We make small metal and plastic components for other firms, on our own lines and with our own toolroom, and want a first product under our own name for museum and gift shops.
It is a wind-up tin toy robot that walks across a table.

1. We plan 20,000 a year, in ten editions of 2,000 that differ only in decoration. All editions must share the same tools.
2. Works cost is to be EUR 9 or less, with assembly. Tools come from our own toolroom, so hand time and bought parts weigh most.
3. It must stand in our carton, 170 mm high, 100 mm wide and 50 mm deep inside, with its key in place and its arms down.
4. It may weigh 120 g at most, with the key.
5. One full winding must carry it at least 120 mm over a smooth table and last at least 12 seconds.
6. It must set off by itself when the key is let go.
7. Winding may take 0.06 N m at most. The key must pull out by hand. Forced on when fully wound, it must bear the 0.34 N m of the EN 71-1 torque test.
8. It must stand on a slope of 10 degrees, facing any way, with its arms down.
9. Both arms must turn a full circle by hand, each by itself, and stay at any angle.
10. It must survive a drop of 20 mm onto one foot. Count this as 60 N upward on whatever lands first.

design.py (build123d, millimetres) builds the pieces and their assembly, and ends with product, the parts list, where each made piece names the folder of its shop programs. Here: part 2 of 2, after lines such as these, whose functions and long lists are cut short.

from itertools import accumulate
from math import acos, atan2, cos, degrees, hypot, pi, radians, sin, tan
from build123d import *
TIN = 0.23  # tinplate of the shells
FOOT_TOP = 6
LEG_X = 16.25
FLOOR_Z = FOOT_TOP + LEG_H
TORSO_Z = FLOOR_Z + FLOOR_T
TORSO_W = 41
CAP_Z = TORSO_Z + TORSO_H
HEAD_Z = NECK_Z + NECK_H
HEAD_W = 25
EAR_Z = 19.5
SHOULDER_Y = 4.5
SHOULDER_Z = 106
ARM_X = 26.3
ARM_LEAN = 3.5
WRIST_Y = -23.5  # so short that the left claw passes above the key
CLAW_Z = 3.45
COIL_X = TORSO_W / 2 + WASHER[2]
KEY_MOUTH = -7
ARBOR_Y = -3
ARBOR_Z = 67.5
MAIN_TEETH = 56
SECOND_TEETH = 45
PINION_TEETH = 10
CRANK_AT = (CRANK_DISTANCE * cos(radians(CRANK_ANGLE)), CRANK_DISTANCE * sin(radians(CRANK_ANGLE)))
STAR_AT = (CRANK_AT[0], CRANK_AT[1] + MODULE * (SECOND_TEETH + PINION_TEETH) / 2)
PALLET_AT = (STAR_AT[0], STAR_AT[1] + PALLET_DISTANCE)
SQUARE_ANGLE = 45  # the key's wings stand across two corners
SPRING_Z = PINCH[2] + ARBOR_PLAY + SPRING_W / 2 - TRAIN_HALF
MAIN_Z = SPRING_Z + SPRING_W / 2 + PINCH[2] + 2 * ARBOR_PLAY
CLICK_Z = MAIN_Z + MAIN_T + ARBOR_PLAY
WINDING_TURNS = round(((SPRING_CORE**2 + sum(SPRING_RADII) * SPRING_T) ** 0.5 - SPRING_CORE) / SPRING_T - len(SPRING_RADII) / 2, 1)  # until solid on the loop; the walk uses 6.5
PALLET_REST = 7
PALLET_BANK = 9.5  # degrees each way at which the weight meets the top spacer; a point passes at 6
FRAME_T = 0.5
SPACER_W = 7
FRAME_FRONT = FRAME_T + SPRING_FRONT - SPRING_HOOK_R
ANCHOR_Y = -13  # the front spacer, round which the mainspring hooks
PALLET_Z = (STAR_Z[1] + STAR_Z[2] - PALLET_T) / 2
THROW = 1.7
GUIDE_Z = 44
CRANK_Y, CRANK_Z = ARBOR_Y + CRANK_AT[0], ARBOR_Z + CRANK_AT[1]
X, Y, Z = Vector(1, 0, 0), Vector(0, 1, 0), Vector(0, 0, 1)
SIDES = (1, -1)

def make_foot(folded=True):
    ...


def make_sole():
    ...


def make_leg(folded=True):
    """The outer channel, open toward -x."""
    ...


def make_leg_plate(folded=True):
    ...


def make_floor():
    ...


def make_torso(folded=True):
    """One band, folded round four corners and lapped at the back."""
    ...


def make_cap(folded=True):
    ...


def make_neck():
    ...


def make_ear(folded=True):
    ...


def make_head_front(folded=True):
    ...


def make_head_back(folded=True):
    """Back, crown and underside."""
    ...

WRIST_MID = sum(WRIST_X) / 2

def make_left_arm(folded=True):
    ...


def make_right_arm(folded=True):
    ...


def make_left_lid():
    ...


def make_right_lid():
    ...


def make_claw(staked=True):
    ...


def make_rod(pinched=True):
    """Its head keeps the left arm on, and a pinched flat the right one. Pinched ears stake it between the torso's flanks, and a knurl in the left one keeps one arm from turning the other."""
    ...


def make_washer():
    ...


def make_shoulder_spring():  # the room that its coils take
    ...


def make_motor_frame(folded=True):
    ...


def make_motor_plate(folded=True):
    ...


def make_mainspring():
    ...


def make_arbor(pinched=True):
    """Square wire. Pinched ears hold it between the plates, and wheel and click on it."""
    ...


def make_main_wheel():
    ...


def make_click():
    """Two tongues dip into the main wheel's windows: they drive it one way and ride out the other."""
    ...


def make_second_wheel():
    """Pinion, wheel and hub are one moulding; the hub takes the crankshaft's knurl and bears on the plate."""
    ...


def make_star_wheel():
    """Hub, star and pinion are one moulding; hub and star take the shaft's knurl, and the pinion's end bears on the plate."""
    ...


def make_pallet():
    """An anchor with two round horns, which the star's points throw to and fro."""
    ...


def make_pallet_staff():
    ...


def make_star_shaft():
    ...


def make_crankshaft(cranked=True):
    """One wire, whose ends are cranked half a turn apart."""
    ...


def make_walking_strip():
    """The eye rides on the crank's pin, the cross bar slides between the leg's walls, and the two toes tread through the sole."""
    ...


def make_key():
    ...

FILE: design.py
def strip_tilt(pin_y):
    """The lean at which a strip's cross bar is in the middle of its leg."""
    drop = CRANK_Z - GUIDE_Z
    return degrees(acos(pin_y / hypot(CRANK_Y, drop)) - atan2(drop, CRANK_Y))


if __name__ == "__main__":
    leg, leg_plate, foot, sole, ear = make_leg(), make_leg_plate(), make_foot(), make_sole(), make_ear()
    claw, washer, coil, strip = make_claw(), make_washer(), make_shoulder_spring(), make_walking_strip()

    def outward(side, x, y, z):
        """z points out of that side of the robot, y up."""
        return Plane((side * x, y, z), Y * side, X * side).location

    legs = [Location((s * LEG_X, 0, FOOT_TOP), (0, 0, 90 - 90 * s)) for s in SIDES]
    arms = [outward(s, ARM_X, SHOULDER_Y, SHOULDER_Z) * Rot(ARM_LEAN, 0, 0) for s in SIDES]
    motor = outward(1, 0, ARBOR_Y, ARBOR_Z)
    crank, star, pallet = (motor * Pos(*at) for at in (CRANK_AT, STAR_AT, PALLET_AT))

    assembly = Compound(children=[
        Pos(0, 0, FLOOR_Z) * make_floor(),  # Floor-1
        *[at * leg for at in legs],  # Leg
        *[at * leg_plate for at in legs],  # Leg plate
        *[Pos(s * LEG_X, 0, 0) * foot for s in SIDES],  # Foot
        *[Pos(s * LEG_X, 0, TIN) * sole for s in SIDES],  # Sole
        Pos(0, 0, TORSO_Z) * make_torso(),  # Torso-1
        Pos(0, 0, CAP_Z) * make_cap(),  # Shoulder cap-1
        Location((0, 0, HEAD_Z), (180, 0, 0)) * make_neck(),  # Neck-1
        Pos(0, 0, HEAD_Z) * make_head_back(),  # Head back-1
        Location((0, 0, HEAD_Z), (90, 0, 0)) * make_head_front(),  # Head front-1
        *[outward(s, HEAD_W / 2, 0, HEAD_Z + EAR_Z) * ear for s in SIDES],  # Ear
        outward(1, 0, SHOULDER_Y, SHOULDER_Z) * make_rod(),  # Shoulder rod-1
        *[outward(s, TORSO_W / 2, SHOULDER_Y, SHOULDER_Z) * washer for s in SIDES],  # Washer
        *[outward(s, COIL_X, SHOULDER_Y, SHOULDER_Z) * coil for s in SIDES],  # Shoulder spring
        arms[0] * make_left_lid(),  # Left arm lid-1
        arms[1] * make_right_lid(),  # Right arm lid-1
        arms[0] * make_left_arm(),  # Left arm-1
        arms[1] * make_right_arm(),  # Right arm-1
        *[at * Pos(s * WRIST_MID, WRIST_Y, CLAW_Z) * claw for at, s in zip(arms, SIDES)],  # Claw
        motor * make_motor_frame(),  # Motor frame-1
        motor * make_motor_plate(),  # Motor plate-1
        motor * Pos(0, 0, SPRING_Z) * make_mainspring(),  # Mainspring-1
        motor * Rot(0, 0, SQUARE_ANGLE) * make_arbor(),  # Arbor-1
        motor * Pos(0, 0, MAIN_Z) * make_main_wheel(),  # Main wheel-1
        motor * Pos(0, 0, CLICK_Z) * make_click(),  # Click-1
        crank * make_crankshaft(),  # Crankshaft-1
        crank * make_second_wheel(),  # Second wheel-1
        star * make_star_shaft(),  # Star shaft-1
        star * make_star_wheel(),  # Star wheel-1
        pallet * make_pallet_staff(),  # Pallet staff-1
        pallet * Location((0, 0, PALLET_Z), (0, 0, PALLET_REST)) * make_pallet(),  # Pallet-1
        *[outward(1, s * LEG_X, CRANK_Y + s * THROW, CRANK_Z) * Rot(0, 0, strip_tilt(CRANK_Y + s * THROW)) * strip for s in SIDES],  # Walking strip
        Location((TORSO_W / 2, ARBOR_Y, ARBOR_Z), (90, 0, 0)) * make_key(),  # Key-1
    ])

    def made(finish, material="steel DC01", **more):
        return {"material": material, "finish": finish, **more}

    def put(copy, way, travel):
        return {"put": [copy], "from": way, "travel": travel}

    ACROSS = LEFT = [1, 0, 0]
    RIGHT, BEHIND, UP, DOWN = [-1, 0, 0], [0, 1, 0], [0, 0, 1], [0, 0, -1]
    HANDS = (("left", 1), ("right", -1))
    GREY, PALE, YELLOW = "#959ea8 paint", "#c4ced6 paint", "#e2a93a paint"
    MINT, GREEN, LEAF = "#86d484 paint", "#5cc055 paint", "#2fae55 paint"
    pieces = {
        "Floor": made(PALE), "Leg": made(GREY, set=True), "Leg plate": made(PALE, set=True), "Foot": made(YELLOW, set=True), "Sole": made(YELLOW),
        "Torso": made(MINT, set=True), "Shoulder cap": made(LEAF, set=True), "Neck": made(GREY),
        "Head back": made(GREY, set=True), "Head front": made(GREY, set=True), "Ear": made(YELLOW, set=True),
        "Shoulder rod": made("nickel", "cold-heading steel C10C", set=True), "Shoulder spring": made("nickel", "spring steel"),
        "Left arm lid": made(GREEN), "Right arm lid": made(GREEN), "Left arm": made(GREEN, set=True), "Right arm": made(GREEN, set=True),
        "Claw": made("nickel", set=True), "Key": made("nickel", "zinc"),
        "Motor frame": made("zinc steel", set=True), "Motor plate": made("zinc steel", set=True),
        "Mainspring": made("blackened steel", "spring steel", flexible=True), "Click": made("blackened steel", "spring steel", flexible=True),
        "Arbor": made("steel", "steel C45", set=True), "Crankshaft": made("steel", "steel C45", set=True),  # hard-drawn wire
        "Main wheel": made("steel"), "Second wheel": made("white plastic", "PA6"), "Star wheel": made("white plastic", "acetal (POM)"), "Pallet": made("steel"),
        "Star shaft": made("steel", "cold-heading steel C10C"), "Pallet staff": made("steel", "cold-heading steel C10C"), "Walking strip": made("zinc steel"),
    }
    banks = [s * PALLET_BANK - PALLET_REST for s in (-1, 1)]
    product = {
        "name": "Eco Bot wind-up tin robot",
        "yearly": 20000,
        "pieces": {**{name: {"folder": name.lower().replace(" ", "_"), **piece} for name, piece in pieces.items()}, "Washer": {"bought": "ISO7089 M2"}},
        "bodies": {
            "frame": ["Floor-1"],
            "main wheel": ["Main wheel-1"],
            "arbor": ["Arbor-1", "Click-1"],
            "key": ["Key-1"],
            "crank": ["Crankshaft-1", "Second wheel-1"],
            "star": ["Star shaft-1", "Star wheel-1"],
            "pallet": ["Pallet staff-1", "Pallet-1"],
            "left strip": ["Walking strip-1"],
            "right strip": ["Walking strip-2"],
            "left arm": ["Left arm lid-1", "Left arm-1", "Claw-1"],
            "right arm": ["Right arm lid-1", "Right arm-1", "Claw-2"],
        },
        "joins": [
            *[[f"{a}-{k}", b.format(k), "stake"] for k in (1, 2) for a, b in (
                ("Leg", "Leg plate-{}"), ("Leg", "Floor-1"), ("Leg plate", "Floor-1"), ("Leg", "Foot-{}"), ("Leg plate", "Foot-{}"), ("Ear", "Head front-1"))],
            ["Foot-1", "Sole-1", "crimp"], ["Foot-2", "Sole-2", "crimp"],  # six tabs folded under each sole
            *[[a, b, "stake"] for a, b in (
                ("Torso-1", "Floor-1"), ("Shoulder cap-1", "Torso-1"), ("Head back-1", "Shoulder cap-1"), ("Head front-1", "Head back-1"),
                ("Motor frame-1", "Motor plate-1"), ("Motor frame-1", "Floor-1"), ("Motor plate-1", "Floor-1"),
                ("Left arm-1", "Left arm lid-1"), ("Right arm-1", "Right arm lid-1"), ("Claw-1", "Left arm-1"), ("Claw-2", "Right arm-1"),
                ("Shoulder rod-1", "Torso-1"), ("Arbor-1", "Click-1"))],
            *[[a, b, "press"] for a, b in (  # all on short straight knurls, which are drawn plain, over their crests
                ("Crankshaft-1", "Second wheel-1"), ("Star shaft-1", "Star wheel-1"), ("Pallet staff-1", "Pallet-1"))],
        ],
        "joints": [
            {"name": "run", "type": "hinge", "on": "frame", "moves": "main wheel", "at": [MAIN_Z, ARBOR_Y, ARBOR_Z], "axis": ACROSS},
            # The click lets the arbor turn on without end, one way only; the range is that at which the spring is solid
            {"name": "wind", "type": "hinge", "on": "main wheel", "moves": "arbor", "at": [MAIN_Z, ARBOR_Y, ARBOR_Z], "axis": ACROSS, "range": [-360 * WINDING_TURNS, 0]},
            {"name": "key", "type": "slide", "on": "arbor", "moves": "key", "at": [TORSO_W / 2 + KEY_MOUTH, ARBOR_Y, ARBOR_Z], "axis": ACROSS, "range": [0, 20], "loose": True},
            {"name": "crank", "type": "hinge", "on": "frame", "moves": "crank", "at": [0, CRANK_Y, CRANK_Z], "axis": ACROSS},
            # While the train runs, the toes lift the robot off the floor, 1.2 mm a side in turn, and carry it 4 mm forward for each turn of the crank
            {"name": "star", "type": "hinge", "on": "frame", "moves": "star", "at": [0, CRANK_Y, ARBOR_Z + STAR_AT[1]], "axis": ACROSS, "lifted": True},
            {"name": "pallet", "type": "hinge", "on": "frame", "moves": "pallet", "at": [0, CRANK_Y, ARBOR_Z + PALLET_AT[1]], "axis": ACROSS, "range": banks},
            *[{"name": f"{side} strip", "type": "hinge", "on": "crank", "moves": f"{side} strip", "at": [s * LEG_X, CRANK_Y + s * THROW, CRANK_Z], "axis": ACROSS} for side, s in HANDS],
            # Both arms turn all round, the left one above the key
            *[{"name": f"{side} shoulder", "type": "hinge", "on": "frame", "moves": f"{side} arm", "at": [s * ARM_X, SHOULDER_Y, SHOULDER_Z], "axis": ACROSS,
               "holds_by": [f"Shoulder spring-{k}", f"{side.capitalize()} arm lid-1"]} for k, (side, s) in enumerate(HANDS, 1)],
        ],
        "stops": [{"joint": "pallet", "at": at, "between": ["Pallet-1", "Motor frame-1"]} for at in banks],
        "loops": [{"between": ["frame", f"{side} strip"], "type": "slot", "at": [s * LEG_X, 0, GUIDE_Z], "axis": ACROSS, "along": UP} for side, s in HANDS],
        "couples": [  # the power flows the other way, from the main wheel to the star
            {"follows": "run", "drive": "crank", "ratio": -PINION_TEETH / MAIN_TEETH, "between": ["Main wheel-1", "Second wheel-1"]},
            {"follows": "crank", "drive": "star", "ratio": -PINION_TEETH / SECOND_TEETH, "between": ["Second wheel-1", "Star wheel-1"]},
        ],
        "followers": [{"joint": "pallet", "between": ["Pallet-1", "Star wheel-1"], "pushed": True}],
        "bends": [["Click-1", "Main wheel-1"]],
        # The mainspring's outer end hooks round the front spacer, and its inner end is folded round the arbor's square
        "springs": [{"copy": "Mainspring-1", "from": ["frame", [SPRING_Z, ARBOR_Y + FRAME_FRONT - FRAME_T, ARBOR_Z + ANCHOR_Y - SPACER_W / 2]], "to": ["arbor", [SPRING_Z, ARBOR_Y, ARBOR_Z]]}],
        # No electrics. The motor is the mainspring: 43 N mm when solid, through arbor, click and 56:10 to the crank
        "drives": [{"joint": "crank", "by": ["Mainspring-1", "Arbor-1"], "rated": 0.004, "peak": 0.007, "speed": 900}],
        "order": [
            # The arbor's ears are pinched up in one stroke once spring, wheel and click are on it
            {"group": "arbor", "steps": [{"put": ["Arbor-1"]}, put("Main wheel-1", LEFT, 25), put("Click-1", LEFT, 25), put("Mainspring-1", RIGHT, 16)]},
            # The wheels are pressed on their straight wires up to a stop in the anvil
            {"group": "crank", "steps": [{"put": ["Crankshaft-1"]}, put("Second wheel-1", RIGHT, 30)]},
            {"group": "star", "steps": [{"put": ["Star shaft-1"]}, put("Star wheel-1", LEFT, 25)]},
            {"group": "pallet", "steps": [{"put": ["Pallet staff-1"]}, put("Pallet-1", LEFT, 13)]},
            {"group": "motor", "steps": [
                {"put": ["Motor frame-1"]}, put("@arbor", LEFT, 25), put("@star", LEFT, 25), put("@pallet", LEFT, 25), put("@crank", LEFT, 35), put("Motor plate-1", LEFT, 15),
                # With the frame shut, one die clamps the wire and cranks both its ends
                put("Walking strip-1", LEFT, 6), put("Walking strip-2", RIGHT, 6)]},
            {"group": "left leg", "steps": [{"put": ["Leg-1"]}, put("Leg plate-1", RIGHT, 10)]},
            {"group": "right leg", "steps": [{"put": ["Leg-2"]}, put("Leg plate-2", LEFT, 10)]},
            {"group": "head", "steps": [
                {"put": ["Head front-1"]}, put("Ear-1", LEFT, 6), put("Ear-2", RIGHT, 6), put("Head back-1", BEHIND, 30), put("Neck-1", DOWN, 10), put("Shoulder cap-1", DOWN, 15)]},
            {"group": "left arm", "steps": [{"put": ["Left arm-1"]}, put("Claw-1", list(arms[0].y_axis.direction * -1), 5)]},
            {"group": "right arm", "steps": [{"put": ["Right arm-1"]}, put("Claw-2", list(arms[1].y_axis.direction * -1), 5)]},
            {"group": "rod", "steps": [{"put": ["Shoulder rod-1"]}, put("Left arm lid-1", RIGHT, 62), put("Shoulder spring-1", RIGHT, 60), put("Washer-1", RIGHT, 55)]},
            {"group": "trunk", "steps": [
                {"put": ["Torso-1"]}, put("@rod", LEFT, 55),
                # One hand presses the lid in on the spring, the other pinches the rod flat behind it; its ears are pinched through the open top
                put("Washer-2", RIGHT, 12), put("Shoulder spring-2", RIGHT, 12), put("Right arm lid-1", RIGHT, 12), put("@head", UP, 10),
                # With the arm raised, a forked anvil between lid and torso backs the lid and turns the shell's tabs as it is pressed on
                put("@left arm", list(arms[0].z_axis.direction), 12), put("@right arm", list(arms[1].z_axis.direction), 12)]},
            {"put": ["Floor-1"]}, put("@left leg", DOWN, 10), put("@right leg", DOWN, 10), put("@motor", UP, 55),
            put("Foot-1", DOWN, 10), put("Foot-2", DOWN, 10), put("Sole-1", DOWN, 6), put("Sole-2", DOWN, 6),
            put("@trunk", UP, 60), put("Key-1", LEFT, 20),
        ],
        "show": [
            {"move": {"wind": -720}, "seconds": 1.5},
            {"move": {"right shoulder": -180, "left shoulder": 45}, "seconds": 1},
            {"move": {"star": 11340}, "seconds": 3, "steady": True},
            {"move": {"right shoulder": 0, "left shoulder": 0}, "seconds": 1},
        ],
        "spec": {
            "grams": 100,
            "size": [None, None, 150],
            "loads": [{"joint": "wind", "newton_metres": 0.06}, {"on": "Crankshaft-1", "newtons": 60, "way": UP, "at": [LEG_X, CRANK_Y + THROW, CRANK_Z]}],  # winding; dropped 20 mm on one toe
        },
    }
